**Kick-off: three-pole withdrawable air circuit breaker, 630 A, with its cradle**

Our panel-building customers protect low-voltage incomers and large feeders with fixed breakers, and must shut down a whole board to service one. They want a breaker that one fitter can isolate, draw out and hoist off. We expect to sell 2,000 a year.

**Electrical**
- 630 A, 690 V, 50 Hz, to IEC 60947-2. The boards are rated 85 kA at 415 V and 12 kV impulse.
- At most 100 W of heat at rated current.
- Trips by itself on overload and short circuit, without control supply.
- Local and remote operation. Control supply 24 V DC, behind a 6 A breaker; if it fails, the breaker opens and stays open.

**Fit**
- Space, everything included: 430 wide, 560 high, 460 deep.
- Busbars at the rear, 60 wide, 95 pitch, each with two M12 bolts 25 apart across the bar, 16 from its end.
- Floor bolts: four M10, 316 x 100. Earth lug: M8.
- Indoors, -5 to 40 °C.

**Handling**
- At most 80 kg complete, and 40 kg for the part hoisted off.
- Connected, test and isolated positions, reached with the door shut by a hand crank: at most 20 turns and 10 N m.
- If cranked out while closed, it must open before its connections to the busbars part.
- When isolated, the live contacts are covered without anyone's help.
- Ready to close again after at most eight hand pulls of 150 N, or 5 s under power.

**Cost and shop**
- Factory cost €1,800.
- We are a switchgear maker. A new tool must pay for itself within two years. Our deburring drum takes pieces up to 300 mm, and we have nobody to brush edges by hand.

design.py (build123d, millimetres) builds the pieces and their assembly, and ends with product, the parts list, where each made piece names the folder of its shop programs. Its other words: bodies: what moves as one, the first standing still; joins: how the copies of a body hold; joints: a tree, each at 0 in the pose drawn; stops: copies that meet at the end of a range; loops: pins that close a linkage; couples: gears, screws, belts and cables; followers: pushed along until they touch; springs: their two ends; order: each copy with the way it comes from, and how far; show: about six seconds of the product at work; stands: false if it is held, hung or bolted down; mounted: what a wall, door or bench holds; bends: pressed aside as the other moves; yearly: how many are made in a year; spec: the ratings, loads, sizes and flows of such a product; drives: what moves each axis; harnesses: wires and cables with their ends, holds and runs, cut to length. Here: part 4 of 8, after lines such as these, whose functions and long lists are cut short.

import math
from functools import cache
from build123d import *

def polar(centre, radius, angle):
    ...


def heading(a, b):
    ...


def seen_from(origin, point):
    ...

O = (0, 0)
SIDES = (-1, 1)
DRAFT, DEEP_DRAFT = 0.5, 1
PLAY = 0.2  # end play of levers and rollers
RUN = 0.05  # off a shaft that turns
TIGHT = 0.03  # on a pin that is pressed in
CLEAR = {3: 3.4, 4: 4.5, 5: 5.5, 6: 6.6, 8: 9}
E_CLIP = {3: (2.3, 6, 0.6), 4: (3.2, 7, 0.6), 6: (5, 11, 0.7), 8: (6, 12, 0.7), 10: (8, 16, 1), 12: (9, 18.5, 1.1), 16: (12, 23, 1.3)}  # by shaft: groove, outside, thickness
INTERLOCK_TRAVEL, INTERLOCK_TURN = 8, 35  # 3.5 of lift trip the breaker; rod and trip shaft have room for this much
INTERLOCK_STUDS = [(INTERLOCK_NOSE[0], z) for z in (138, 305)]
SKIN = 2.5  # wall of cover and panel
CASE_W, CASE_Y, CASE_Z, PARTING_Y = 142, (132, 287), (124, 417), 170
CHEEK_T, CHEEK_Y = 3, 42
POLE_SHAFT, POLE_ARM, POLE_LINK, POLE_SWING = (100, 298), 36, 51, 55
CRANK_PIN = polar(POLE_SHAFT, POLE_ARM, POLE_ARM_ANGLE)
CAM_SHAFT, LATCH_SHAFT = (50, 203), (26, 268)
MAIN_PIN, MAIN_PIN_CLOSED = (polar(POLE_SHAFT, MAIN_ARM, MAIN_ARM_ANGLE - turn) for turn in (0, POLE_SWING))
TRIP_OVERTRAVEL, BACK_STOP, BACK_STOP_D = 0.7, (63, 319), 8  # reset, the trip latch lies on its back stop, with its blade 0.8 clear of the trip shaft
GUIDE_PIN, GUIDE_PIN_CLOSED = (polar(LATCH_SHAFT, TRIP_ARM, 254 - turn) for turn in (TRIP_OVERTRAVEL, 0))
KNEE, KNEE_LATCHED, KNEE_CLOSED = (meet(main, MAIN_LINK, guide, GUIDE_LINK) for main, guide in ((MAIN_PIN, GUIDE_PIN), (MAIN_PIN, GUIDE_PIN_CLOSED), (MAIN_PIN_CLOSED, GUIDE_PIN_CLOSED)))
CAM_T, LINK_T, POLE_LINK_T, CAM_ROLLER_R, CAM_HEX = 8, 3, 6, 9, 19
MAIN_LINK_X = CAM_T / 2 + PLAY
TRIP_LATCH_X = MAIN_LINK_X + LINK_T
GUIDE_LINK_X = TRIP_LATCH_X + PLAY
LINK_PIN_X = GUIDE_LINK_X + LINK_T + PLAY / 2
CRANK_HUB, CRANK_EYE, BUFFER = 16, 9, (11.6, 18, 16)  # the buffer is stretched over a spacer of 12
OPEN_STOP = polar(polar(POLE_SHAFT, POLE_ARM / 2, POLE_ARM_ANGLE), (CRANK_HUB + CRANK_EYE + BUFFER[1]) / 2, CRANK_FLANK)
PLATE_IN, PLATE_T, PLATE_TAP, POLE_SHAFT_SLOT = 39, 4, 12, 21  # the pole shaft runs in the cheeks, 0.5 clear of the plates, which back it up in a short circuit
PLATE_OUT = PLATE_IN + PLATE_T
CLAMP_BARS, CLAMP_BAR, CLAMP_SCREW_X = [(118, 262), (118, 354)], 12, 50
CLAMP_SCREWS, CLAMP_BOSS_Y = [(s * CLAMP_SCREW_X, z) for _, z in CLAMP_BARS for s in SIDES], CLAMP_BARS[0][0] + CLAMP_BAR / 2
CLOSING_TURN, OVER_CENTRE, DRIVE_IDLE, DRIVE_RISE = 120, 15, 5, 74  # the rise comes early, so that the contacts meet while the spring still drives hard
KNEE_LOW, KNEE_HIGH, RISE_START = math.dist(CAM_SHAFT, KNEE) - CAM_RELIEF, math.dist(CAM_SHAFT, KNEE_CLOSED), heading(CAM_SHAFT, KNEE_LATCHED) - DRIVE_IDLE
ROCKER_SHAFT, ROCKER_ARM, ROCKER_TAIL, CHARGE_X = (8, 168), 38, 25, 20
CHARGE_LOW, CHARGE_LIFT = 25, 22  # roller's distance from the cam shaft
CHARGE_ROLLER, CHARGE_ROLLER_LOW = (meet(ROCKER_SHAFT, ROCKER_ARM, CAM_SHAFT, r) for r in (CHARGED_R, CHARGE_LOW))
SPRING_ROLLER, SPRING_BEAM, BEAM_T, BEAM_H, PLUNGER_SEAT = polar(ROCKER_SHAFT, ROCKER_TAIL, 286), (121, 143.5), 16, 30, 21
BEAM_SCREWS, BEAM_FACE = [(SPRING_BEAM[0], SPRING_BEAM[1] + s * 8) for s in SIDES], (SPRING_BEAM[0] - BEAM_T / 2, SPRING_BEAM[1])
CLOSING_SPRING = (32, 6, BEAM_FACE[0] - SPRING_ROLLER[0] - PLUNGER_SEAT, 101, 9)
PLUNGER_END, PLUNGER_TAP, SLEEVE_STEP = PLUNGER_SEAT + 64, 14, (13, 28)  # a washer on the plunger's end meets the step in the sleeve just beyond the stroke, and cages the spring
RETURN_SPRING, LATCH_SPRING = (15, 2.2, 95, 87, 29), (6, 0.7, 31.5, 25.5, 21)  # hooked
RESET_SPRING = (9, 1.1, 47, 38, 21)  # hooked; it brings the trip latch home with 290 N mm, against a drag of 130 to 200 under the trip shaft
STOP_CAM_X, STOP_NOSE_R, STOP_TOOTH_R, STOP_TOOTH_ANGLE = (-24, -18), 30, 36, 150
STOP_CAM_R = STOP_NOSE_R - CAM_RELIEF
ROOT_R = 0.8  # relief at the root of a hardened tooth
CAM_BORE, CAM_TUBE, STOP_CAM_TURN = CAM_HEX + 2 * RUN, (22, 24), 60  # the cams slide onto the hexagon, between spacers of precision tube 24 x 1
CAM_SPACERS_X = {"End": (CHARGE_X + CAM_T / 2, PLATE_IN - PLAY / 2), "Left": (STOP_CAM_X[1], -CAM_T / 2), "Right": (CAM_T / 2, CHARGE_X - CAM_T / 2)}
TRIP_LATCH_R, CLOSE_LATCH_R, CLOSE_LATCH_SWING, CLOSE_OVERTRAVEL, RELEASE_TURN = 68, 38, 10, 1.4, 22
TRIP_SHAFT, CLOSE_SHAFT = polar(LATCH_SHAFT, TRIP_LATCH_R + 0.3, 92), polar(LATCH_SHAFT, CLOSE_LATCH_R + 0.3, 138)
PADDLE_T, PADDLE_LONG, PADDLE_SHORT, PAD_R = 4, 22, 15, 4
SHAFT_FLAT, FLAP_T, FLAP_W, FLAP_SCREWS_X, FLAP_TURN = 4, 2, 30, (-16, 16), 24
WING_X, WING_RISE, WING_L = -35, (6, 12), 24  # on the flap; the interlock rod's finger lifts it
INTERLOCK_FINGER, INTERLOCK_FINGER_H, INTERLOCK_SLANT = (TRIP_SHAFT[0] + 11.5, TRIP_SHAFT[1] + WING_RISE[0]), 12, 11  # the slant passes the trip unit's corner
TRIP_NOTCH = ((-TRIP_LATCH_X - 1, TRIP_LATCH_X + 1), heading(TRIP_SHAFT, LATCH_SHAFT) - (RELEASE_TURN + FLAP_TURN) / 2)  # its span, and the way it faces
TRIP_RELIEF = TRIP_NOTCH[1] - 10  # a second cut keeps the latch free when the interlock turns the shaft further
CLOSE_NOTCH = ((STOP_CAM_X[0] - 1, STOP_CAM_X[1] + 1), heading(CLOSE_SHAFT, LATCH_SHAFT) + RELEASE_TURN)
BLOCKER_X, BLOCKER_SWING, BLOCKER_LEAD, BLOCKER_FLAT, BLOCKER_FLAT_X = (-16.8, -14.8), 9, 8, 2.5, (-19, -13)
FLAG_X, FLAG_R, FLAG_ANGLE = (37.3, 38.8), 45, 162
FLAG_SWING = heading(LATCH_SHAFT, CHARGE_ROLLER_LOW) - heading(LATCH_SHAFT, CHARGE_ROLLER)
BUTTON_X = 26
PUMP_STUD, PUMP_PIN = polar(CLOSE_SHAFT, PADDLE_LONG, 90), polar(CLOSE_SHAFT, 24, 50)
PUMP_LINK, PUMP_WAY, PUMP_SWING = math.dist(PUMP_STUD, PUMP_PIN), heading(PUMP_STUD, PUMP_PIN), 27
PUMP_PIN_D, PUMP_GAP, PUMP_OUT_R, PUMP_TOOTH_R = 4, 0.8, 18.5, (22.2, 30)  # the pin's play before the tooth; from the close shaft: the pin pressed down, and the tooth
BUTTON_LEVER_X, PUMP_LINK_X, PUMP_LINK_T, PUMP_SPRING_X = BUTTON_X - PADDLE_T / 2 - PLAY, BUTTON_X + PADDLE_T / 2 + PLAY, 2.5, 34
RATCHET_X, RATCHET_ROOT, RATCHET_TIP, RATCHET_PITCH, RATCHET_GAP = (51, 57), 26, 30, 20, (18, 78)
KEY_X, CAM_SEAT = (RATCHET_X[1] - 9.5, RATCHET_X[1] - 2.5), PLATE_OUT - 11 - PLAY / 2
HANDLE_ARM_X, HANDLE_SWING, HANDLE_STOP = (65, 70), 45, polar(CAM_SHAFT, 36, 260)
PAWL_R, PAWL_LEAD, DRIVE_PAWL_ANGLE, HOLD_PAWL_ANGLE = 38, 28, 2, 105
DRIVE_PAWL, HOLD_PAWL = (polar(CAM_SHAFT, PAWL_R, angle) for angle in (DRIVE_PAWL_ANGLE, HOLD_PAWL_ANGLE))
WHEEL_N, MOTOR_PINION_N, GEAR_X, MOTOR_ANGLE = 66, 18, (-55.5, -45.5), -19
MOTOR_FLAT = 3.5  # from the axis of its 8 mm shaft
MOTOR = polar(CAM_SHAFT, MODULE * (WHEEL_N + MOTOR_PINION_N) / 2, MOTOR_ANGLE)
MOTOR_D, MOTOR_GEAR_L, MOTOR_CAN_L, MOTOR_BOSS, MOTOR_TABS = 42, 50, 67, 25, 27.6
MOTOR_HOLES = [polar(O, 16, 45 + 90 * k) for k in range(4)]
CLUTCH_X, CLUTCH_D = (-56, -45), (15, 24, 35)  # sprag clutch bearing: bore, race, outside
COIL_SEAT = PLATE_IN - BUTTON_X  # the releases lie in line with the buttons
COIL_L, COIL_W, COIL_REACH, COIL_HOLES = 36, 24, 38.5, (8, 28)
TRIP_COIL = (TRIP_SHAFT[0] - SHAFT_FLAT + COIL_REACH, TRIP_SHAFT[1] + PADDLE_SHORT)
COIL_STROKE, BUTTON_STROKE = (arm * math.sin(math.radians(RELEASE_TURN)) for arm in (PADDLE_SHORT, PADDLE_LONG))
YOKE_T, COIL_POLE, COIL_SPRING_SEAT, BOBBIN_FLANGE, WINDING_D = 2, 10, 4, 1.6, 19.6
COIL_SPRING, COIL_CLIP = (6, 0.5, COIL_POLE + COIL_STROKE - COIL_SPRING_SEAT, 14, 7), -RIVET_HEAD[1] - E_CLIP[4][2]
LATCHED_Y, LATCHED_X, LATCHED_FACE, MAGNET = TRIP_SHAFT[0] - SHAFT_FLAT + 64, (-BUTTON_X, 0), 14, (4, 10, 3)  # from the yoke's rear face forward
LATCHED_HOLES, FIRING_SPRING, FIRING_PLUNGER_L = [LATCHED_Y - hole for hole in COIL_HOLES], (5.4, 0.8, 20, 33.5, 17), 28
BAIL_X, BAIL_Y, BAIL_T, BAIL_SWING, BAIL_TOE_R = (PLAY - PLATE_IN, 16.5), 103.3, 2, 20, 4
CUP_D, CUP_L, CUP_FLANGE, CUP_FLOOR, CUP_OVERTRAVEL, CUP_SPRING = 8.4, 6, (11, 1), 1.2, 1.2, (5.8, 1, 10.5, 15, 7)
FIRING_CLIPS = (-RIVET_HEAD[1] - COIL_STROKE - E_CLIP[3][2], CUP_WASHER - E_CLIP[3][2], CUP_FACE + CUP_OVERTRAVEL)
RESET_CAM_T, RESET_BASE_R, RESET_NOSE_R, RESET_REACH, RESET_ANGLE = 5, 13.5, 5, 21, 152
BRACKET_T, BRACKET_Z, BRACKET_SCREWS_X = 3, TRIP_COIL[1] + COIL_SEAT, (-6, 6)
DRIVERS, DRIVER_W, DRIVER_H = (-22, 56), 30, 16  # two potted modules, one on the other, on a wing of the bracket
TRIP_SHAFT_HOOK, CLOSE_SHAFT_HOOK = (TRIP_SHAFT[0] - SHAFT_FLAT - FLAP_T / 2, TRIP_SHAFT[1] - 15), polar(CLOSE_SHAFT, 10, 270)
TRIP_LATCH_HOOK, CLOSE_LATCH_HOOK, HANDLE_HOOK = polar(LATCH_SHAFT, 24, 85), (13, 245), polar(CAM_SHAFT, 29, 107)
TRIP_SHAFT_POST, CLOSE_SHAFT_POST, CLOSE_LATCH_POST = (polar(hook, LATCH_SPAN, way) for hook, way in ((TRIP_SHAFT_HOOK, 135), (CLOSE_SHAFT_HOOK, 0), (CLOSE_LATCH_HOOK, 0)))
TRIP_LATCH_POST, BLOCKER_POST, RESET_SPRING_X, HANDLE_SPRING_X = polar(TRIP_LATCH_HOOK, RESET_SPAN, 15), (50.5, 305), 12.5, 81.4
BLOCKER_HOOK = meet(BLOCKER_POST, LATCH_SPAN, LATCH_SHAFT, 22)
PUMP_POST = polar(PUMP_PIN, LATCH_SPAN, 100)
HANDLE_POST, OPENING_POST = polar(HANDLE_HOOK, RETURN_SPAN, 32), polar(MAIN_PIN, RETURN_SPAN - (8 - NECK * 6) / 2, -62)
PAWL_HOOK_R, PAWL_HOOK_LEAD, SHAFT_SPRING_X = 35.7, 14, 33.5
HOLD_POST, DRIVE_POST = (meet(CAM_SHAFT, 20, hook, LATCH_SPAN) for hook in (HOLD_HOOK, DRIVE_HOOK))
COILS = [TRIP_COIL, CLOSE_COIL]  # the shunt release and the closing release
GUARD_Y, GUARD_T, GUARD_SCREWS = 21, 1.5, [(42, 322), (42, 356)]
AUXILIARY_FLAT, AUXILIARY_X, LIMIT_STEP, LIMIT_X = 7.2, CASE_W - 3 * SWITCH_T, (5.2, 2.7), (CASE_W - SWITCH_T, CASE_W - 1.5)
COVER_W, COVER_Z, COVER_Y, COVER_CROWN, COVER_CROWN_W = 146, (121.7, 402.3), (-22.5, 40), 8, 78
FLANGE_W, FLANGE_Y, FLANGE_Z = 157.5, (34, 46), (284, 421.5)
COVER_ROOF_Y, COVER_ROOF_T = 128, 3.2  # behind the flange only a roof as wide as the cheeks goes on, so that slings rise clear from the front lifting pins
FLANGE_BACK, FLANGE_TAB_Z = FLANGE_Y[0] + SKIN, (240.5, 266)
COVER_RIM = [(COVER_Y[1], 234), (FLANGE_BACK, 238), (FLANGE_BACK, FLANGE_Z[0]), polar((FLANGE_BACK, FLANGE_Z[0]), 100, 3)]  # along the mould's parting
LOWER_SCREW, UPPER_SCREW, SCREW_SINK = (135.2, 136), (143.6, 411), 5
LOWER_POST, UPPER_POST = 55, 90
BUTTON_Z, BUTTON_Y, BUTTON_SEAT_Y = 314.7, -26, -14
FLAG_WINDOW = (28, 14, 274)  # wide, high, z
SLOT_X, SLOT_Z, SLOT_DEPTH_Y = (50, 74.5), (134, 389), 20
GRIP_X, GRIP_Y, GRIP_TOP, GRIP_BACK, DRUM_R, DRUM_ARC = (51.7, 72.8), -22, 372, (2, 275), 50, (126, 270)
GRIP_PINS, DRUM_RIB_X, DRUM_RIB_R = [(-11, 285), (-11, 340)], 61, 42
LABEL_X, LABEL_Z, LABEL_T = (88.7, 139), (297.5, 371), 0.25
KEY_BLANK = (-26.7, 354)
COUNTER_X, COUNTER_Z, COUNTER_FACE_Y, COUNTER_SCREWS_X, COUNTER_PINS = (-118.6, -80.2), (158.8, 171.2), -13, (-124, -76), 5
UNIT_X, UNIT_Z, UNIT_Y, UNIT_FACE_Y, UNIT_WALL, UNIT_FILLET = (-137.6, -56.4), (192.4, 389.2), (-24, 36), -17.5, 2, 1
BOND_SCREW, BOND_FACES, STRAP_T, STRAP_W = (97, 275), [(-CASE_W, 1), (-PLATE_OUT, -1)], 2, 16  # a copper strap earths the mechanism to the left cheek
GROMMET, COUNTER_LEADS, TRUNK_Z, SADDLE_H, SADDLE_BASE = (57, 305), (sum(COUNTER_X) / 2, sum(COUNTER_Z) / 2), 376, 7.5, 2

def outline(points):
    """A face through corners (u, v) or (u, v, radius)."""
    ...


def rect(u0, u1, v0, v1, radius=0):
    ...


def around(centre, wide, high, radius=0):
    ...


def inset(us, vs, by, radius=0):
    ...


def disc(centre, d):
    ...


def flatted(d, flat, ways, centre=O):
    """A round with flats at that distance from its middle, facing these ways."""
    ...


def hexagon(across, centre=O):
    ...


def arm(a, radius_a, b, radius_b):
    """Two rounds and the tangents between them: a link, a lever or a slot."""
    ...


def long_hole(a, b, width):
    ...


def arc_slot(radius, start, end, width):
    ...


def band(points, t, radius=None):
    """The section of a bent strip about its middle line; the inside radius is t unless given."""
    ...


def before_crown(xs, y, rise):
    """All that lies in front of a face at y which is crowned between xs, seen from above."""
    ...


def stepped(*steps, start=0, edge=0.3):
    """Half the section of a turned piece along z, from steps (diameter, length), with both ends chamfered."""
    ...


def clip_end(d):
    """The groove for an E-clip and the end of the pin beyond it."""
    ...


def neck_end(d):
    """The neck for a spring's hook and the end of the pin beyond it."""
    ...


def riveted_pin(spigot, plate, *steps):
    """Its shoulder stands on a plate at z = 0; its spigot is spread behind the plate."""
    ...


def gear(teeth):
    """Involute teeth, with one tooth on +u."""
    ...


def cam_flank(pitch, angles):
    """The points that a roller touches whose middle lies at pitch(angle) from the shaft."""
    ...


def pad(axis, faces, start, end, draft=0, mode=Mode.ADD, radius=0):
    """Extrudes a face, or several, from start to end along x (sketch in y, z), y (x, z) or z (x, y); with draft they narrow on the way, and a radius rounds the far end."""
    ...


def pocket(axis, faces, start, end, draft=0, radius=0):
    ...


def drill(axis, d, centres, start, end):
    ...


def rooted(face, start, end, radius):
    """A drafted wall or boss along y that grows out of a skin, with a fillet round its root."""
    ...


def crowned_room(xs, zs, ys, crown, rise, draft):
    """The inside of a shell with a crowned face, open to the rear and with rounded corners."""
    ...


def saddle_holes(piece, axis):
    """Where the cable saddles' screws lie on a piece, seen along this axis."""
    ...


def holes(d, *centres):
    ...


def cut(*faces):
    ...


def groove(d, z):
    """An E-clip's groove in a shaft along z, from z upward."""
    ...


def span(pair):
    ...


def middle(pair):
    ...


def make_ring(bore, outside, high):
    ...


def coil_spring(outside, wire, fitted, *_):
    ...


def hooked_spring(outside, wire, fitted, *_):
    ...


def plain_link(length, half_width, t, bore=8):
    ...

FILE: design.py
def make_main_pin():
    """Its long end carries the opening spring and moves the position flag."""
    with BuildPart() as pin:
        revolve(stepped((12, 1.5), (8 - RUN, GUIDE_LINK_X + FLAG_X[1]), start=-1.5), Axis.Z)
        groove(8, 2 * GUIDE_LINK_X)
    return pin.part


def make_cam_roller():
    with BuildPart() as roller:
        revolve(stepped((2 * CAM_ROLLER_R, CAM_T), start=-CAM_T / 2), Axis.Z)
        drill("z", 8.05, [O], -CAM_T, CAM_T)
    return roller.part


def make_opening_buffer():
    return make_ring(*BUFFER)


# ---------------------------------------------------------------- Stored-energy mechanism

def mechanism_plate_sketch():
    rear, button_stop = CASE_Y[0], BUTTON_SEAT_Y + 1.5 + BUTTON_STROKE
    add(outline([(-6, 128, 6), (rear, 128, 3), (rear, 368, 3), (-8, 368, 6), (-8, 331), (button_stop, 327), (button_stop, 304), (-11, 301, 3), (-11, 284, 3), (-6, 278)]))
    cut(long_hole(POLE_SHAFT, (rear, POLE_SHAFT[1]), POLE_SHAFT_SLOT), *[around((y, z), CLAMP_BAR, CLAMP_BAR + PLAY) for y, z in CLAMP_BARS])
    holes(18, CAM_SHAFT)
    holes(14, ROCKER_SHAFT)
    holes(8, TRIP_SHAFT, CLOSE_SHAFT, LATCH_SHAFT)
    holes(6, BACK_STOP)
    holes(CLEAR[6], OPEN_STOP, *BEAM_SCREWS)


def make_left_plate():
    with BuildPart() as plate:
        with BuildSketch():
            mechanism_plate_sketch()
            holes(MOTOR_BOSS + 0.1, MOTOR)
            holes(CLEAR[4], *[(MOTOR[0] + y, MOTOR[1] + z) for y, z in MOTOR_HOLES])
            holes(CLEAR[3], *[(y, TRIP_COIL[1]) for y in LATCHED_HOLES])
            holes(4, TRIP_SHAFT_POST, CLOSE_LATCH_POST, BLOCKER_POST)
            holes(5, BOND_SCREW)
            holes(6, OPENING_POST, *INTERLOCK_STUDS)
            cut(long_hole(polar(INTERLOCK_FINGER, INTERLOCK_FINGER_H, 270), polar(INTERLOCK_FINGER, INTERLOCK_TRAVEL, 90), 6))
            holes(13, CRANK_PIN)  # the middle pole's link pin goes in through it
        extrude(amount=PLATE_T)
    return plate.part


def make_right_plate():
    with BuildPart() as plate:
        with BuildSketch():
            mechanism_plate_sketch()
            cut(arm(MOTOR, MOTOR_D / 2 + 0.3, (CASE_Y[0], MOTOR[1]), MOTOR_D / 2 + 0.3))
            holes(CLEAR[3], *[(y + hole, z) for y, z in COILS for hole in COIL_HOLES])
            holes(4, CLOSE_SHAFT_POST, PUMP_POST, TRIP_LATCH_POST, HOLD_POST, *GUARD_SCREWS)
            holes(8, HANDLE_STOP, HANDLE_POST, HOLD_PAWL)
            holes(10, GROMMET)
            holes(3, *saddle_holes("Right plate", "x"))
            holes(13, MAIN_PIN)  # the main pin goes in through it
        extrude(amount=PLATE_T)
    return plate.part


def make_plate_spacer():
    with BuildPart() as spacer:
        revolve(stepped((12, 2 * PLATE_IN), start=-PLATE_IN), Axis.Z)
        groove(12, BAIL_X[1] + PLAY / 2)
        for s in SIDES:
            drill("z", 6, [O], s * (PLATE_IN - PLATE_TAP), s * PLATE_IN)
    return spacer.part


def latch_clips_x():
    """Where each E-clip on the latch shaft begins: inside both flags, and on both sides of both latches and the blocker."""
    t, gap = E_CLIP[10][2], PLAY / 2
    return [gap - FLAG_X[0], STOP_CAM_X[0] - gap - t, STOP_CAM_X[1] + gap, BLOCKER_X[1] + gap, -TRIP_LATCH_X - gap - t, TRIP_LATCH_X + gap, FLAG_X[0] - gap - t]


def make_latch_shaft():
    """Its spigots sit in holes that are reamed together with those of the release shafts."""
    spigot = (8 - 0.02, PLATE_T - 0.5)
    end = PLATE_IN + spigot[1]
    with BuildPart() as shaft:
        revolve(stepped(spigot, (10 - RUN, 2 * PLATE_IN), spigot, start=-end), Axis.Z)
        for z in latch_clips_x():
            groove(10, z)
        for s in SIDES:
            drill("z", 5, [O], s * (end - PLATE_TAP), s * end)
    return shaft.part


def make_cam_shaft():
    """The limit switch falls into the step at its right end when the spring has gone over centre."""
    with BuildPart() as shaft:
        revolve(stepped((CLUTCH_D[0] + TIGHT, span(CLUTCH_X)), (16 - RUN, LIMIT_X[1] - CLUTCH_X[1]), start=CLUTCH_X[0]), Axis.Z)
        pad("z", hexagon(CAM_HEX), -CAM_SEAT, CAM_SEAT)
        groove(16, HANDLE_ARM_X[1] + 1 + PLAY / 2)
        add(make_ratchet_key(), mode=Mode.SUBTRACT)
        pocket("x", long_hole(*[(LIMIT_STEP[1] - 5, x) for x in LIMIT_X], 10), LIMIT_STEP[0], 9)
    return shaft.part


def make_ratchet_key():
    with BuildPart() as key:
        pad("x", long_hole(*[(0, x) for x in KEY_X], 5), 5, 10)
    return key.part


def knee_lift(angle):
    """How far the drive cam's flank, at this angle, holds the knee from the cam shaft."""
    return KNEE_LOW + (KNEE_HIGH - KNEE_LOW) * (1 - math.cos(math.pi * (RISE_START - angle) / DRIVE_RISE)) / 2

def make_drive_cam():
    """It lifts the knee while the spring discharges, and holds it on a dwell until the next charge is complete."""
    drop = heading(CAM_SHAFT, KNEE_CLOSED) - 4
    rise = cam_flank(knee_lift, [RISE_START - DRIVE_RISE * k / 20 for k in range(21)])
    edge, foot = (polar(O, r - CAM_ROLLER_R, drop + undercut) for r, undercut in ((KNEE_HIGH, 0), (KNEE_LOW, 3)))
    with BuildPart() as cam:
        with BuildSketch() as flank:
            with BuildLine():
                Spline(*rise)
                ThreePointArc(rise[-1], polar(O, KNEE_HIGH - CAM_ROLLER_R, 180), edge)
                Line(edge, foot)
                ThreePointArc(foot, polar(O, KNEE_LOW - CAM_ROLLER_R, (RISE_START + drop) / 2), rise[0])
            make_face()
            fillet(flank.vertices().sort_by_distance((*foot, 0))[0], 6)
            cut(hexagon(CAM_BORE))
        extrude(amount=CAM_T / 2, both=True)
    return cam.part


def make_charge_cam():
    """It compresses the spring on its long flank; the spring drives it down the short one."""
    peak, fall = heading(CAM_SHAFT, CHARGE_ROLLER) + OVER_CENTRE, CLOSING_TURN + OVER_CENTRE

    def pitch(angle):
        past = (peak - angle) % 360
        return CHARGE_LOW + CHARGE_LIFT * (1 + math.cos(math.pi * (past / fall if past < fall else (360 - past) / (360 - fall)))) / 2

    with BuildPart() as cam:
        with BuildSketch():
            with BuildLine():
                Spline(*cam_flank(pitch, [peak + 5 * k for k in range(72)]), periodic=True)
            make_face()
            cut(hexagon(CAM_BORE))
        extrude(amount=CAM_T / 2, both=True)
    return cam.part


def make_stop_cam():
    tooth = STOP_TOOTH_ANGLE - STOP_CAM_TURN
    with BuildPart() as cam:
        with BuildSketch():
            Circle(STOP_CAM_R)
            add(outline([O, polar(O, STOP_CAM_R, tooth - 42), polar(O, STOP_TOOTH_R, tooth - 10), polar(O, STOP_TOOTH_R, tooth)]))
            cut(hexagon(CAM_BORE))
            holes(2 * ROOT_R, polar(polar(O, STOP_CAM_R - ROOT_R / 2, tooth), ROOT_R / 2, tooth + 90))
        extrude(amount=span(STOP_CAM_X))
    return cam.part


def make_end_cam_spacer():
    return make_ring(*CAM_TUBE, span(CAM_SPACERS_X["End"]))


def make_left_cam_spacer():
    return make_ring(*CAM_TUBE, span(CAM_SPACERS_X["Left"]))


def make_right_cam_spacer():
    return make_ring(*CAM_TUBE, span(CAM_SPACERS_X["Right"]))


def latch_edge(release_shaft, radius, side):
    """The way from the latch shaft to a latch's corner, which bears on the round back of its release shaft."""
    reach = math.dist(LATCH_SHAFT, release_shaft)
    return heading(LATCH_SHAFT, release_shaft) + side * math.degrees(math.acos((reach**2 + radius**2 - 5**2) / (2 * reach * radius)))


def make_closing_latch():
    cam, hook = seen_from(LATCH_SHAFT, CAM_SHAFT), seen_from(LATCH_SHAFT, CLOSE_LATCH_HOOK)
    edge, elbow = latch_edge(CLOSE_SHAFT, CLOSE_LATCH_R, 1), polar(cam, 50, 146)
    nose = [polar(cam, r, STOP_TOOTH_ANGLE + turn) for r, turn in ((45, -6), (STOP_TOOTH_R + 2, 0), (STOP_NOSE_R, 0), (STOP_NOSE_R + 2, 16), (46, 16), (55, 0))]
    with BuildPart() as latch:
        with BuildSketch():
            add([arm(O, 10, elbow, 6), outline(nose)])
            add(outline([polar(O, 8, edge - 60), polar(O, CLOSE_LATCH_R - 9, edge), polar(O, CLOSE_LATCH_R, edge), polar(O, CLOSE_LATCH_R, edge + 6), polar(O, CLOSE_LATCH_R, edge + 12), polar(O, 8, edge + 80)]))
            holes(10, O)
            holes(4, hook)
        extrude(amount=span(STOP_CAM_X))
    return latch.part


def make_close_blocker():
    """The main pin holds its tail down while the poles are open. Once they have closed, its blade springs under a flat of the close shaft and bars a second stroke."""
    reach, way = math.dist(LATCH_SHAFT, CLOSE_SHAFT), heading(LATCH_SHAFT, CLOSE_SHAFT)
    blade, edge, finger = reach - BLOCKER_FLAT - PLAY / 2, way - BLOCKER_LEAD, way - math.degrees(math.asin(5 / reach)) - BLOCKER_SWING
    tail = outline([(0, -9), (60, -10, 2), (60, -4, 1), (40, -4, 6), (27, 8.5, 6), (0, 9)])
    with BuildPart() as lever:
        with BuildSketch():
            add(outline([polar(O, 8, edge + 80), polar(O, blade - 8, edge), polar(O, blade, edge), polar(O, blade, finger), polar(O, reach + 3, finger),
                         (*polar(O, reach + 3, finger - 7), 2), polar(O, 8, finger - 70)]))
            add([disc(O, 18), tail.rotate(Axis.Z, heading(LATCH_SHAFT, MAIN_PIN))])
            holes(10, O)
            holes(4, seen_from(LATCH_SHAFT, BLOCKER_HOOK))
        extrude(amount=span(BLOCKER_X))
    return lever.part


def make_trip_latch():
    """One of two, astride the drive cam. Its blade runs on under the trip shaft, which stays turned until the latch has reset; the blade's back lies on the back stop."""
    edge, eye = latch_edge(TRIP_SHAFT, TRIP_LATCH_R, -1) - TRIP_OVERTRAVEL, seen_from(LATCH_SHAFT, GUIDE_PIN)
    slope = 40
    seat = polar(seen_from(LATCH_SHAFT, BACK_STOP), BACK_STOP_D / 2, slope + 90)
    with BuildPart() as latch:
        with BuildSketch():
            add(outline([(-8, 0), (9, -3), (*polar(seat, -20, slope), 15), polar(seat, 16, slope), polar(O, 80, edge), polar(O, 45, edge)]))
            Circle(TRIP_LATCH_R, mode=Mode.INTERSECT)
            add(arm(O, 12, eye, 8))
            holes(14, O)
            holes(6, eye)
            holes(4, seen_from(LATCH_SHAFT, TRIP_LATCH_HOOK))
        extrude(amount=LINK_T / 2, both=True)
    return latch.part


def make_back_stop():
    """Between both plates. It takes the trip latch's reset spring, and the push of the guide links in the middle of the closing stroke."""
    spigot = (6 - 0.02, PLATE_T - 0.5)
    with BuildPart() as bar:
        revolve(stepped(spigot, (BACK_STOP_D, 2 * PLATE_IN), spigot, start=-PLATE_IN - spigot[1]), Axis.Z)
    return bar.part


def make_trip_latch_hub():
    spigot = (14 + TIGHT, LINK_T)
    with BuildPart() as hub:
        revolve(stepped(spigot, (18, 2 * MAIN_LINK_X), spigot, start=-TRIP_LATCH_X), Axis.Z)
        drill("z", 10, [O], -TRIP_LATCH_X, TRIP_LATCH_X)
    return hub.part


def make_guide_pin():
    with BuildPart() as pin:
        revolve(stepped((6 + TIGHT, LINK_T), (8 - RUN, LINK_PIN_X - TRIP_LATCH_X), (12, 1.2), start=-LINK_T), Axis.Z)
    return pin.part


def release_shaft(notch_x, notch_way):
    """Cut to half round where its latch passes."""
    shoulder = PLATE_IN - PLAY / 2
    revolve(stepped((8 - RUN, PLATE_T), (10, 2 * shoulder), (8 - RUN, PLATE_T), start=-shoulder - PLATE_T), Axis.Z)
    pocket("z", rect(0, 6, -6, 6).rotate(Axis.Z, notch_way), *notch_x)


def make_trip_shaft():
    with BuildPart() as shaft:
        release_shaft(*TRIP_NOTCH)
        pocket("z", rect(0, 6, -6, 6).rotate(Axis.Z, TRIP_RELIEF), *TRIP_NOTCH[0])
        pocket("z", rect(-6, -SHAFT_FLAT, -6, 6), -FLAP_W - 1, FLAP_W + 1)
        drill("x", 3, [(0, x) for x in FLAP_SCREWS_X], -6, 6)
    return shaft.part


def make_trip_flap():
    """Screwed to the trip shaft: three releases push its upper edge, the button its finger, and the spring hooks on its tab."""
    hook, finger = TRIP_SHAFT_HOOK[1] - TRIP_SHAFT[1], 4 - BUTTON_X
    with BuildPart() as flap:
        with BuildSketch():
            add(outline([(-FLAP_W, -27, 2), (finger, -27, 2), (finger, -5, 2), (-10, -5, 2), (-10, 3.5, 1), (10, 3.5, 1), (10, -5, 2), (FLAP_W, -5, 2), (FLAP_W, 20, 2), (-FLAP_W, 20, 2)]))
            add(rect(-38, 1 - FLAP_W, hook - 1.8, hook + 1.8, 1))
            cut(*[around((-SHAFT_SPRING_X, hook + s * 2), 2, 2) for s in SIDES])
            holes(CLEAR[3], *[(x, 0) for x in FLAP_SCREWS_X])
        extrude(amount=FLAP_T)
        pad("y", band([(-FLAP_W, FLAP_T / 2), (WING_X, FLAP_T / 2), (WING_X, -WING_L)], FLAP_T), *WING_RISE)
    return flap.part


def make_close_shaft():
    with BuildPart() as shaft:
        release_shaft(*CLOSE_NOTCH)
        pocket("z", rect(SHAFT_FLAT, 6, -6, 6), BUTTON_X - PADDLE_T / 2, PLATE_IN)
        pocket("z", rect(BLOCKER_FLAT, 6, -6, 6).rotate(Axis.Z, heading(CLOSE_SHAFT, LATCH_SHAFT)), *BLOCKER_FLAT_X)
        groove(10, BUTTON_LEVER_X - PADDLE_T - PLAY / 2 - E_CLIP[10][2])
    return shaft.part


def make_close_paddle():
    """The closing release pushes its arm, and the anti-pump link's pin its tooth; under the tooth the pin runs free."""
    face, (under, tip) = polar(seen_from(CLOSE_SHAFT, PUMP_PIN), PUMP_PIN_D / 2 + PUMP_GAP, PUMP_WAY), PUMP_TOOTH_R
    with BuildPart() as paddle:
        with BuildSketch():
            add(outline([(0, -5), (tip + 4, 2), polar(face, 16, PUMP_WAY + 90), polar(face, -9, PUMP_WAY + 90), (0, 5)]))
            Circle(tip, mode=Mode.INTERSECT)
            cut(arc_slot(PUMP_OUT_R, 21, 60, 2 * (under - PUMP_OUT_R)))
            add([arm(O, 5, (0, -PADDLE_SHORT), 2.8), disc((0, -PADDLE_SHORT), 2 * PAD_R)])
            Circle(8)
            cut(flatted(10 - TIGHT, SHAFT_FLAT - TIGHT / 2, (0,)))
            holes(4, seen_from(CLOSE_SHAFT, CLOSE_SHAFT_HOOK))
        extrude(amount=PADDLE_T / 2, both=True)
    return paddle.part


def make_button_lever():
    """Loose on the close shaft; its slot ends the swing of the anti-pump link."""
    stud, pin, slack = seen_from(CLOSE_SHAFT, PUMP_STUD), seen_from(CLOSE_SHAFT, PUMP_PIN), math.degrees(PLAY / PUMP_LINK)
    with BuildPart() as lever:
        with BuildSketch():
            add([arm(O, 5, stud, 3), arm(O, 8, pin, 8), long_hole(stud, pin, 12), outline([O, pin, stud])])
            holes(10.1, O)
            holes(5, stud)
            with Locations(stud):
                cut(arc_slot(PUMP_LINK, PUMP_WAY - PUMP_SWING + slack, PUMP_WAY - slack, PUMP_PIN_D + TIGHT + 2 * PLAY))
        extrude(amount=PADDLE_T)
    return lever.part


def make_anti_pump_stud():
    """Riveted into the button lever; the close button pushes its collar."""
    return riveted_pin(5, PADDLE_T, (2 * PAD_R, PUMP_LINK_X - BUTTON_LEVER_X - PLAY / 2), (4 - RUN, PUMP_LINK_T + PLAY), *clip_end(4))


def make_anti_pump_link():
    return plain_link(PUMP_LINK, 4.5, PUMP_LINK_T, PUMP_PIN_D)


def make_anti_pump_pin():
    """From the middle of its neck: one end runs in the button lever's slot, the other meets the spring flag's horn."""
    d, neck = PUMP_PIN_D + TIGHT, neck_end(PUMP_PIN_D)[0]
    inner, outer = PUMP_SPRING_X - BUTTON_LEVER_X + PADDLE_T, FLAG_X[1] - PUMP_SPRING_X - PLAY
    with BuildPart() as pin:
        revolve(stepped((d, inner - neck[1] / 2), neck, (d, outer - neck[1] / 2), start=-inner), Axis.Z)
    return pin.part


def make_rocker_shaft():
    shoulder = PLATE_IN - 1 - PLAY / 2
    with BuildPart() as shaft:
        revolve(stepped((12 - RUN, 7), (14 + TIGHT, 2 * shoulder), (12 - RUN, 7), start=-shoulder - 7), Axis.Z)
    return shaft.part


def make_rocker_plate():
    eyes = [seen_from(ROCKER_SHAFT, pin) for pin in (CHARGE_ROLLER, SPRING_ROLLER)]
    with BuildPart() as plate:
        with BuildSketch():
            add([arm(O, 12, eye, 8) for eye in eyes])
            holes(14, O)
            holes(8, *eyes)
        extrude(amount=PLATE_T / 2, both=True)
    return plate.part


def make_spring_plunger():
    """Along z from the middle of the roller that its tongue bears on."""
    with BuildPart() as plunger:
        revolve(stepped((CLOSING_SPRING[0], 4), (19, 4), (10 - RUN, PLUNGER_END - PLUNGER_SEAT - 4), start=PLUNGER_SEAT - 4), Axis.Z)
        drill("z", 6, [O], PLUNGER_END - PLUNGER_TAP, PLUNGER_END)
        pad("z", flatted(18, CAM_T / 2, (0, 180)), CAM_ROLLER_R, PLUNGER_SEAT - 4)
    return plunger.part


def make_spring_sleeve():
    with BuildPart() as sleeve:
        revolve(stepped((16 + TIGHT, BEAM_T), (19, 66), start=-BEAM_T), Axis.Z)
        drill("z", 10, [O], -BEAM_T, 66)
        drill("z", SLEEVE_STEP[0], [O], -BEAM_T, SLEEVE_STEP[1])
    return sleeve.part


def make_spring_beam():
    with BuildPart() as beam:
        Box(2 * PLATE_IN, BEAM_T, BEAM_H)
        drill("y", 16, [(CHARGE_X, 0)], -BEAM_T, BEAM_T)
        for s in SIDES:
            drill("x", 6, [seen_from(SPRING_BEAM, screw) for screw in BEAM_SCREWS], s * (PLATE_IN - PLATE_TAP), s * PLATE_IN)
    return beam.part


def make_closing_spring():
    return coil_spring(*CLOSING_SPRING)


def make_return_spring():
    return hooked_spring(*RETURN_SPRING)


def make_reset_spring():
    return hooked_spring(*RESET_SPRING)


def make_latch_spring():
    return hooked_spring(*LATCH_SPRING)


def flag(s, pin, tail, *horn):
    """About the latch shaft: a face with two fields behind its window, and a tail toward the pin that moves it."""
    x, t = s * middle(FLAG_X), span(FLAG_X)
    with BuildPart() as piece:
        with BuildSketch(Plane.YZ.offset(x)):
            add([disc(O, 16), tail.rotate(Axis.Z, heading(LATCH_SHAFT, pin) - FLAG_ANGLE), rect(0, FLAG_R - 6, -5, 5), *horn])
            holes(10.1, O)
        extrude(amount=t / 2, both=True)
        pad("z", band([(x, FLAG_R - 6), (x, FLAG_R), (s * 30, FLAG_R)], t), -5, 5)
        pad("y", rect(s * 11, s * 35, -15, 15, 1), FLAG_R - t / 2, FLAG_R + t / 2)
    return piece.part


def make_position_flag():
    return flag(-1, MAIN_PIN, outline([(0, -7.5), (68.5, -7.5, 1), (68.5, -4.1), (47, -4.1, 4), (47, 4.1, 4), (68.5, 4.1), (68.5, 7.5, 1), (0, 7.5)]))


def make_spring_flag():
    """The rocker's pin drives its fork both ways. With the spring discharged, its horn lies round the close shaft and holds the anti-pump link's pin down."""
    shaft, wide, elbow = seen_from(LATCH_SHAFT, CLOSE_SHAFT), 7, polar(O, 21, 137)
    radius, start, end = PUMP_OUT_R + (PUMP_PIN_D + wide) / 2, 10, 66
    horn = [long_hole(O, elbow, wide), long_hole(elbow, polar(shaft, radius, start), wide), arc_slot(radius, start, end, wide).translate(shaft)]
    pin = (8 + TIGHT) / 2  # the flag's weight lays one prong on it
    fork = outline([(0, -7.5), (71, -10, 1), (71, -pin, 1), (58, -pin, 4), (58, 5, 4), (71, 5, 1), (71, 10, 1), (0, 7.5)])
    return flag(1, CHARGE_ROLLER, fork, *[face.rotate(Axis.Z, -FLAG_SWING - FLAG_ANGLE) for face in horn])


def make_ratchet():
    """The gap in its teeth lets the handle idle once the spring is charged."""
    faces = range(RATCHET_GAP[1], RATCHET_GAP[0] + 360, RATCHET_PITCH)
    with BuildPart() as ratchet:
        with BuildSketch():
            Circle(RATCHET_ROOT)
            add([outline([polar(O, RATCHET_ROOT - 2, a), polar(O, RATCHET_TIP, a), polar(O, RATCHET_TIP, a + 2), polar(O, RATCHET_ROOT - 0.3, a + RATCHET_PITCH - 4)]) for a in faces])
            holes(2 * ROOT_R, *[polar(polar(O, RATCHET_ROOT - ROOT_R / 2, a), ROOT_R / 2, a - 90) for a in faces])
            holes(16 - RUN - TIGHT, O)
            cut(rect(0, 10.3, -2.5, 2.5))
        extrude(amount=span(RATCHET_X))
    return ratchet.part


def make_pawl():
    """About its stud, with the cam shaft toward -u."""
    cam = (-PAWL_R, 0)
    with BuildPart() as pawl:
        with BuildSketch():
            add(outline([(-5, 0), (5, 3), (*polar(cam, 38, PAWL_LEAD), 4), polar(cam, RATCHET_ROOT, PAWL_LEAD), (*polar(cam, RATCHET_TIP + 1.5, PAWL_LEAD - 11), 3)]))
            Circle(6)
            holes(6, O)
            holes(4, polar(cam, PAWL_HOOK_R, PAWL_HOOK_LEAD))
        extrude(amount=span(RATCHET_X))
    return pawl.part


def pawl_stud(plate_t):
    """Riveted into a plate of this thickness, on a wide collar."""
    collar, reach = (15, 1.5), RATCHET_X[0] - PLATE_OUT - PLAY / 2
    return riveted_pin(8, plate_t, collar, (10, reach - collar[1]), (6 - RUN, span(RATCHET_X) + PLAY), *clip_end(6))


def make_pawl_stud():
    return pawl_stud(PLATE_T)


def make_handle_pawl_stud():
    return pawl_stud(span(HANDLE_ARM_X))


def make_handle_post():
    collar, neck = (14, 8), neck_end(6)
    return riveted_pin(8, PLATE_T, collar, (10, HANDLE_SPRING_X - PLATE_OUT - collar[1] - neck[0][1] / 2), *neck)


def make_motor_wheel():
    with BuildPart() as wheel:
        extrude(gear(WHEEL_N), span(GEAR_X))
        drill("z", CLUTCH_D[2] - TIGHT, [O], 0, span(GEAR_X))
    return wheel.part


def make_motor_pinion():
    with BuildPart() as pinion:
        extrude(gear(MOTOR_PINION_N), span(GEAR_X))
        pocket("z", flatted(8, MOTOR_FLAT, (0,)), 0, span(GEAR_X))
    return pinion.part


def make_coil_yoke():
    """The plunger runs along z and pushes toward -z; the back, at +x, is screwed to the plate."""
    t, back = YOKE_T, COIL_SEAT - YOKE_T / 2
    with BuildPart() as yoke:
        pad("y", band([(-11, t / 2), (back, t / 2), (back, COIL_L - t / 2), (-11, COIL_L - t / 2)], t, 1), -COIL_W / 2, COIL_W / 2)
        drill("z", 7, [O], 0, t)
        drill("z", 10, [O], COIL_L - t, COIL_L)
        drill("x", 3, [(0, z) for z in COIL_HOLES], COIL_SEAT - t, COIL_SEAT)
    return yoke.part


def make_coil_pole():
    with BuildPart() as pole:
        add(riveted_pin(7, YOKE_T, (10 - 2 * RUN, COIL_POLE - YOKE_T)))
        drill("z", 4.1, [O], -COIL_POLE, COIL_POLE)
        drill("z", COIL_SPRING[0] + 0.3, [O], COIL_SPRING_SEAT - YOKE_T, COIL_POLE)
    return pole.part


def make_coil_bobbin():
    end, flange, lean = COIL_L / 2 - YOKE_T - 0.05, COIL_L / 2 - YOKE_T - BOBBIN_FLANGE, 0.1
    half = [(5.2, end), (9.9, end), (9.9, flange + lean), (6.2, flange)]
    with BuildPart() as bobbin:
        revolve(Plane.XZ * outline([(5.05, 0), *half, *[(r, -z) for r, z in half[::-1]]]), Axis.Z)
    return bobbin.part


def make_coil_winding():
    """420 turns of 0.45: 2.3 ohms, a pulse of 250 W at 24 V, which an auxiliary switch or the close timer ends."""
    return make_ring(12.4, WINDING_D, COIL_L - 2 * (YOKE_T + BOBBIN_FLANGE))


def make_coil_plunger():
    with BuildPart() as plunger:
        revolve(stepped((10 - 2 * RUN, COIL_L - COIL_POLE)), Axis.Z)
        drill("z", 4 - TIGHT, [O], 0, COIL_L)
    return plunger.part


def make_coil_rod():
    with BuildPart() as rod:
        pad("z", disc(O, 4), -COIL_REACH, COIL_L + COIL_STROKE)
        groove(4, COIL_CLIP)
    return rod.part


def make_coil_spring():
    return coil_spring(*COIL_SPRING)


def latched_pole(face):
    with BuildPart() as pole:
        add(riveted_pin(7, YOKE_T, (10 - 2 * RUN, face - YOKE_T)))
        drill("z", 3.1, [O], -face, face)
    return pole.part


def make_holding_pole():
    return latched_pole(LATCHED_FACE)


def make_magnet_pole():
    return latched_pole(LATCHED_FACE - 2 * MAGNET[2])


def make_pole_shoe():
    """It takes the plunger's blow off the magnet."""
    with BuildPart() as shoe:
        revolve(stepped((10 - 2 * RUN, MAGNET[2])), Axis.Z)
        drill("z", 3.1, [O], 0, MAGNET[2])
    return shoe.part


def make_actuator_winding():
    """1800 turns of 0.2: 50 ohms. A pulse of 0.5 A weakens the magnet's hold of 45 N, and the spring, at 34 N, fires the plunger."""
    return make_coil_winding()


def make_undervoltage_winding():
    """350 turns of 0.5: 1.6 ohms. Its driver pulls the plunger in with 15 A and holds it with 1 A; it lets go when the voltage fails."""
    return make_coil_winding()


def make_firing_plunger():
    with BuildPart() as plunger:
        revolve(stepped((10 - 2 * RUN, FIRING_PLUNGER_L)), Axis.Z)
        drill("z", 3 - TIGHT, [O], 0, FIRING_PLUNGER_L)
        drill("z", FIRING_SPRING[0] + 2 * PLAY, [O], 0, FIRING_SPRING[2])
    return plunger.part


def make_firing_rod():
    """One clip ends its stroke; on the actuator two more cage the reset cup and its spring."""
    with BuildPart() as rod:
        pad("z", disc(O, 3), FIRING_CLIPS[1] - 1.5, LATCHED_Y - TRIP_SHAFT[0] + SHAFT_FLAT)
        for z in FIRING_CLIPS:
            groove(3, z)
    return rod.part


def make_firing_spring():
    return coil_spring(*FIRING_SPRING)


def make_reset_cup():
    """From its face; the bail's fork bears on the flange."""
    length = CUP_L + CUP_FLANGE[1]
    with BuildPart() as cup:
        revolve(stepped(CUP_FLANGE, (CUP_D, CUP_L), start=-length), Axis.Z)
        drill("z", CUP_SPRING[0] + PLAY, [O], -length, -CUP_FLOOR)
        drill("z", 3.1, [O], -length, 0)
    return cup.part


def make_overtravel_spring():
    return coil_spring(*CUP_SPRING)


def make_reset_bail():
    """It swings on the plate spacer: the reset cam pushes its toe forward, and its left fork draws the actuator back. The undervoltage release's rod passes freely."""
    t, (y, z), axis = BAIL_T, OPEN_STOP, TRIP_COIL[1]
    (left, right), root, toe = BAIL_X, BAIL_Y - 2 * t, polar(POLE_SHAFT, RESET_REACH + BAIL_TOE_R, RESET_ANGLE)
    elbow = polar(toe, 12, 120)
    with BuildPart() as bail:
        pad("z", band([(left + t / 2, y), (left + t / 2, BAIL_Y - t / 2), (right - t / 2, BAIL_Y - t / 2), (right - t / 2, y)], t), z - 6, z + 9)
        pad("y", outline([(left + 2 * t + 1, z), (right - 2 * t - 1, z), (right - 2 * t - 1, axis + 4, 5), (left + 2 * t + 1, axis + 4, 2)]), BAIL_Y - t, BAIL_Y)
        pocket("y", [around((0, z - 9), CAM_T + 2, 36, 2), *[long_hole((x, axis - 4.5), (x, axis + 9), d + 0.6) for x, d in zip(LATCHED_X, (CUP_D, 3))]], root, BAIL_Y)
        pad("x", disc(OPEN_STOP, 18), left, left + t)
        pad("x", [arm(OPEN_STOP, 9, elbow, BAIL_TOE_R), long_hole(toe, elbow, 2 * BAIL_TOE_R)], right - t, right)
        drill("x", 12.1, [OPEN_STOP], *BAIL_X)
    return bail.part


def make_release_bracket():
    """It carries the undervoltage release, its driver and the close timer from the upper clamp bar."""
    t, (_, bar) = BRACKET_T, CLAMP_BARS[1]
    with BuildPart() as bracket:
        pad("x", band([(LATCHED_Y - COIL_L, BRACKET_Z + t / 2), (CLAMP_BOSS_Y + t / 2, BRACKET_Z + t / 2), (CLAMP_BOSS_Y + t / 2, bar - CLAMP_BAR / 2)], t), -COIL_W / 2, COIL_W / 2)
        pad("z", rect(DRIVERS[0] - DRIVER_W / 2, 0, LATCHED_Y - COIL_L, DRIVERS[1] + 12, 2), BRACKET_Z, BRACKET_Z + t)
        drill("z", 4, [DRIVERS], BRACKET_Z, BRACKET_Z + t)
        drill("z", CLEAR[3], [(0, y) for y in LATCHED_HOLES], BRACKET_Z, BRACKET_Z + t)
        drill("y", CLEAR[4], [(x, bar) for x in BRACKET_SCREWS_X], CLAMP_BOSS_Y, CLAMP_BOSS_Y + t)
    return bracket.part


def make_clamp_bar():
    with BuildPart() as bar:
        Box(2 * CLAMP_SCREW_X + 16, CLAMP_BAR, CLAMP_BAR)
        drill("y", CLEAR[6], [(s * CLAMP_SCREW_X, 0) for s in SIDES], -CLAMP_BAR, CLAMP_BAR)
        drill("y", 4, [(x, 0) for x in BRACKET_SCREWS_X], -CLAMP_BAR, CLAMP_BAR)
    return bar.part


def make_slot_guard():
    t = GUARD_T
    with BuildPart() as guard:
        pad("z", band([(PLATE_OUT + t / 2, 50), (PLATE_OUT + t / 2, GUARD_Y + t / 2), (SLOT_X[1] + SKIN, GUARD_Y + t / 2)], t), 310, 366)
        pad("y", rect(SLOT_X[0] - SKIN, SLOT_X[1] + SKIN, 264, SLOT_Z[1] + SKIN), GUARD_Y, GUARD_Y + t)
        drill("x", CLEAR[4], GUARD_SCREWS, PLATE_OUT, PLATE_OUT + t)
    return guard.part


# ---------------------------------------------------------------- Handle, cover and buttons

def make_handle_arm():
    """About the cam shaft."""
    lever = [seen_from(CAM_SHAFT, point) for point in ((22, 222), (-11, 272), (-11, 350))]
    with BuildPart() as plate:
        with BuildSketch():
            Circle(45)
            cut(arc_slot(math.dist(CAM_SHAFT, MOTOR), MOTOR_ANGLE - HANDLE_SWING, MOTOR_ANGLE, MOTOR_D + 2))  # clears the motor
            add([arm(lever[0], 12, lever[1], 7), arm(lever[1], 7, lever[2], 7), disc(seen_from(CAM_SHAFT, DRIVE_PAWL), 17)])
            stop = heading(CAM_SHAFT, HANDLE_STOP)
            cut(arc_slot(math.dist(CAM_SHAFT, HANDLE_STOP), stop - HANDLE_SWING, stop, 8.1))
            holes(18, O)
            holes(8, seen_from(CAM_SHAFT, DRIVE_PAWL))
            holes(6, seen_from(CAM_SHAFT, HANDLE_HOOK))
            holes(4, *[seen_from(CAM_SHAFT, pin) for pin in (*GRIP_PINS, DRIVE_POST)])
        extrude(amount=span(HANDLE_ARM_X))
    return plate.part


def make_handle_stop():
    collar = RATCHET_X[0] - PLATE_OUT - 0.5
    return riveted_pin(8, PLATE_T, (16, collar), (11, HANDLE_ARM_X[0] - PLAY - PLATE_OUT - collar), (8, span(HANDLE_ARM_X) + 1))


def make_handle_grip():
    """A channel over the arm, running out into a drum that closes the foot of the slot."""
    (x0, x1), heel = GRIP_X, polar(CAM_SHAFT, DRUM_R, DRUM_ARC[0])

    def face_line(t):
        return [(GRIP_Y + t, GRIP_TOP + 1), (GRIP_Y + t, 259 + t / 4, 90 - t), (8 + t, 196 + t / 4)]

    def front_view(t):
        return outline([(x0 + t, 190), (x1 - t, 190), (x1 - t, GRIP_TOP - t, 10 - t), (x0 + t, GRIP_TOP - t, 10 - t)])

    with BuildPart() as grip:
        pad("x", outline([*face_line(0), heel, GRIP_BACK, (GRIP_BACK[0], GRIP_TOP + 1)]), *SLOT_X)
        pad("y", front_view(0), heel[0], GRIP_Y, DRAFT, Mode.INTERSECT)
        with BuildPart():
            pad("x", disc(CAM_SHAFT, 2 * DRUM_R), *SLOT_X)
            pad("x", outline([CAM_SHAFT, *[polar(CAM_SHAFT, 2 * DRUM_R, a) for a in (DRUM_ARC[0], middle(DRUM_ARC), DRUM_ARC[1])]]), *SLOT_X, mode=Mode.INTERSECT)
            pad("y", inset(SLOT_X, SLOT_Z, 0.7), CAM_SHAFT[0], GRIP_Y, DRAFT, Mode.INTERSECT)
        with BuildPart(mode=Mode.SUBTRACT) as channel:
            pad("x", outline([*face_line(SKIN), (30, 225), (30, GRIP_TOP + 1)]), *SLOT_X)
            pad("y", front_view(2.2), 30, GRIP_Y, DRAFT, Mode.INTERSECT)
            fillet(channel.edges().filter_by(lambda edge: edge.center().Y < GRIP_BACK[0]), 1.1)
        drill("x", 2 * (DRUM_R - SKIN), [CAM_SHAFT], *SLOT_X)
        with BuildPart():  # a rib from the channel down the drum
            pad("x", [disc(CAM_SHAFT, 2 * DRUM_R - SKIN), outline([face_line(SKIN / 2)[1][:2], face_line(SKIN / 2)[2], (14, 222)])], *SLOT_X)
            pad("x", outline([CAM_SHAFT, *[polar(CAM_SHAFT, 3 * DRUM_R, a) for a in (DRUM_ARC[0] + 24, middle(DRUM_ARC), DRUM_ARC[1] - 20)]]), *SLOT_X, mode=Mode.INTERSECT)
            pad("y", around((DRUM_RIB_X, CAM_SHAFT[1]), 2, 3 * DRUM_R), GRIP_Y, CAM_SHAFT[0], DRAFT, Mode.INTERSECT)
            drill("x", 2 * DRUM_RIB_R, [CAM_SHAFT], *SLOT_X)
        drill("x", 4, GRIP_PINS, x0, x1)
    return grip.part

def make_front_cover():
    (face, back), (low, high) = COVER_Y, FLANGE_TAB_Z
    front, crown, sides = face - COVER_CROWN - 1, (-COVER_CROWN_W, COVER_CROWN_W), (-COVER_W, COVER_W)
    with BuildPart() as cover:
        pad("y", rect(*sides, *COVER_Z), back, front, DRAFT)
        pad("y", rect(-FLANGE_W, FLANGE_W, FLANGE_Z[0] - 1, FLANGE_Z[1]), FLANGE_Y[1], FLANGE_Y[0], DRAFT)
        for s in SIDES:  # the flange goes on below the lifting pins
            pad("y", outline([(s * 144, high), (s * 157.4, high), (s * 157.4, low + 6.4), (s * 151, low), (s * 144, low)]), FLANGE_BACK, FLANGE_Y[0], DRAFT)
        fillet(cover.edges().filter_by(lambda edge: abs(edge.center().Y - FLANGE_Y[0]) < 1e-6 and abs(edge.center().X) < COVER_W and FLANGE_Z[0] < edge.center().Z < COVER_Z[1]), SKIN / 2)
        cut(crowned_room(sides, COVER_Z, COVER_Y, crown, COVER_CROWN, DEEP_DRAFT))
        pocket("y", rect(SKIN - FLANGE_W, FLANGE_W - SKIN, FLANGE_Z[0] - 4, FLANGE_Z[1] - COVER_ROOF_T, SKIN), FLANGE_Y[1], FLANGE_BACK, DEEP_DRAFT, SKIN / 2)
        pad("y", rect(*sides, FLANGE_Z[1] - COVER_ROOF_T, FLANGE_Z[1]), FLANGE_Y[1], COVER_ROOF_Y, DRAFT)
        pocket("x", outline([*COVER_RIM, (COVER_RIM[-1][0], COVER_RIM[0][1])]), -FLANGE_W - 1, FLANGE_W + 1)
        rooted(inset(SLOT_X, SLOT_Z, -SKIN, SKIN), front, SLOT_DEPTH_Y, SKIN / 2)
        pocket("y", rect(*SLOT_X, *SLOT_Z, SKIN / 2), front, SLOT_DEPTH_Y, DRAFT)
        pad("y", rect(SLOT_X[0] - 1, SLOT_X[1] + 1, SLOT_Z[0] - 1, 147), SLOT_DEPTH_Y - 2, SLOT_DEPTH_Y)
        pad("y", inset(UNIT_X, UNIT_Z, -SKIN), front, face + SKIN + 1, DRAFT)
        pocket("y", inset(UNIT_X, UNIT_Z, -0.5), front, face + 2 * SKIN, DRAFT)
        pad("y", inset(COUNTER_X, COUNTER_Z, -1.5), face, COUNTER_FACE_Y - 0.5, DRAFT)
        pocket("y", rect(*COUNTER_X, *COUNTER_Z), face, COUNTER_FACE_Y, DRAFT)
        for s in SIDES:
            button, window = (s * BUTTON_X, BUTTON_Z), (s * BUTTON_X, FLAG_WINDOW[2])
            rooted(disc(button, 30.5), front, BUTTON_SEAT_Y, SKIN / 2)
            pocket("y", disc(button, 27.2), front, BUTTON_SEAT_Y - 4, DRAFT)
            drill("y", 24.3, [button], BUTTON_SEAT_Y - 4, BUTTON_SEAT_Y)
            pad("y", [around((button[0] + i * 12.9, BUTTON_Z + k * 4.2), 2, 2) for i in SIDES for k in SIDES], BUTTON_SEAT_Y, BUTTON_SEAT_Y + 9.4, DRAFT)  # guide the button's lugs
            pad("y", around(window, FLAG_WINDOW[0] + 3, FLAG_WINDOW[1] + 3), front, face - 0.5, DRAFT)
            pocket("y", around(window, *FLAG_WINDOW[:2]), front, face, DRAFT)
            for (x, z), y, post in ((LOWER_SCREW, face, CHEEK_Y - LOWER_POST), (UPPER_SCREW, FLANGE_Y[0], CASE_Y[0] - UPPER_POST)):
                pad("y", disc((s * x, z), 13.5), y, post, DRAFT)
                pocket("y", disc((s * x, z), 10), y, y + SCREW_SINK, DRAFT)
                drill("y", CLEAR[4], [(s * x, z)], y, post)
        pocket("z", before_crown(crown, face, COVER_CROWN), *COVER_Z)
        pocket("y", inset(LABEL_X, LABEL_Z, -0.4), face, face + 0.5)
        with BuildPart(mode=Mode.SUBTRACT):  # the field for a name plate, and the ring of the key lock's knock-out
            pad("y", rect(-46.6, 40, 371, 389.5), front, face)
            pad("y", (disc(KEY_BLANK, 25) - disc(KEY_BLANK, 23.4)).face(), front, face)
            pad("z", before_crown(crown, face + 0.5, COVER_CROWN), *COVER_Z, mode=Mode.INTERSECT)
    return cover.part


def make_rating_label():
    with BuildPart() as label:
        extrude(rect(*LABEL_X, *LABEL_Z, 1), LABEL_T)
    return label.part


def push_button(tip_y):
    """A cup along z from its face, with two lugs behind the cover and a stem that reaches flap or button lever."""
    flange, tip = BUTTON_SEAT_Y - BUTTON_Y, tip_y - BUTTON_Y
    with BuildPart() as button:
        revolve(Plane.XZ * outline([(0, 0), (11.8, 0, 1), (12, flange + 1.5), (10.1, flange + 1.5), (9.8, 2.5, 1), (0, 2.5)]), Axis.Z)
        pad("z", [rect(s * 11, s * 15, -3, 3) for s in SIDES], flange, flange + 1.5)
        pad("z", [around(O, 9, 1.9), around(O, 1.9, 9)], 2.5, tip - 4, DRAFT)
        pad("z", disc(O, 3.6), 2.5, tip, DRAFT)
    return button.part


def make_open_button():
    return push_button(TRIP_SHAFT[0] - SHAFT_FLAT - FLAP_T)


def make_close_button():
    return push_button(CLOSE_SHAFT[0] - PAD_R)
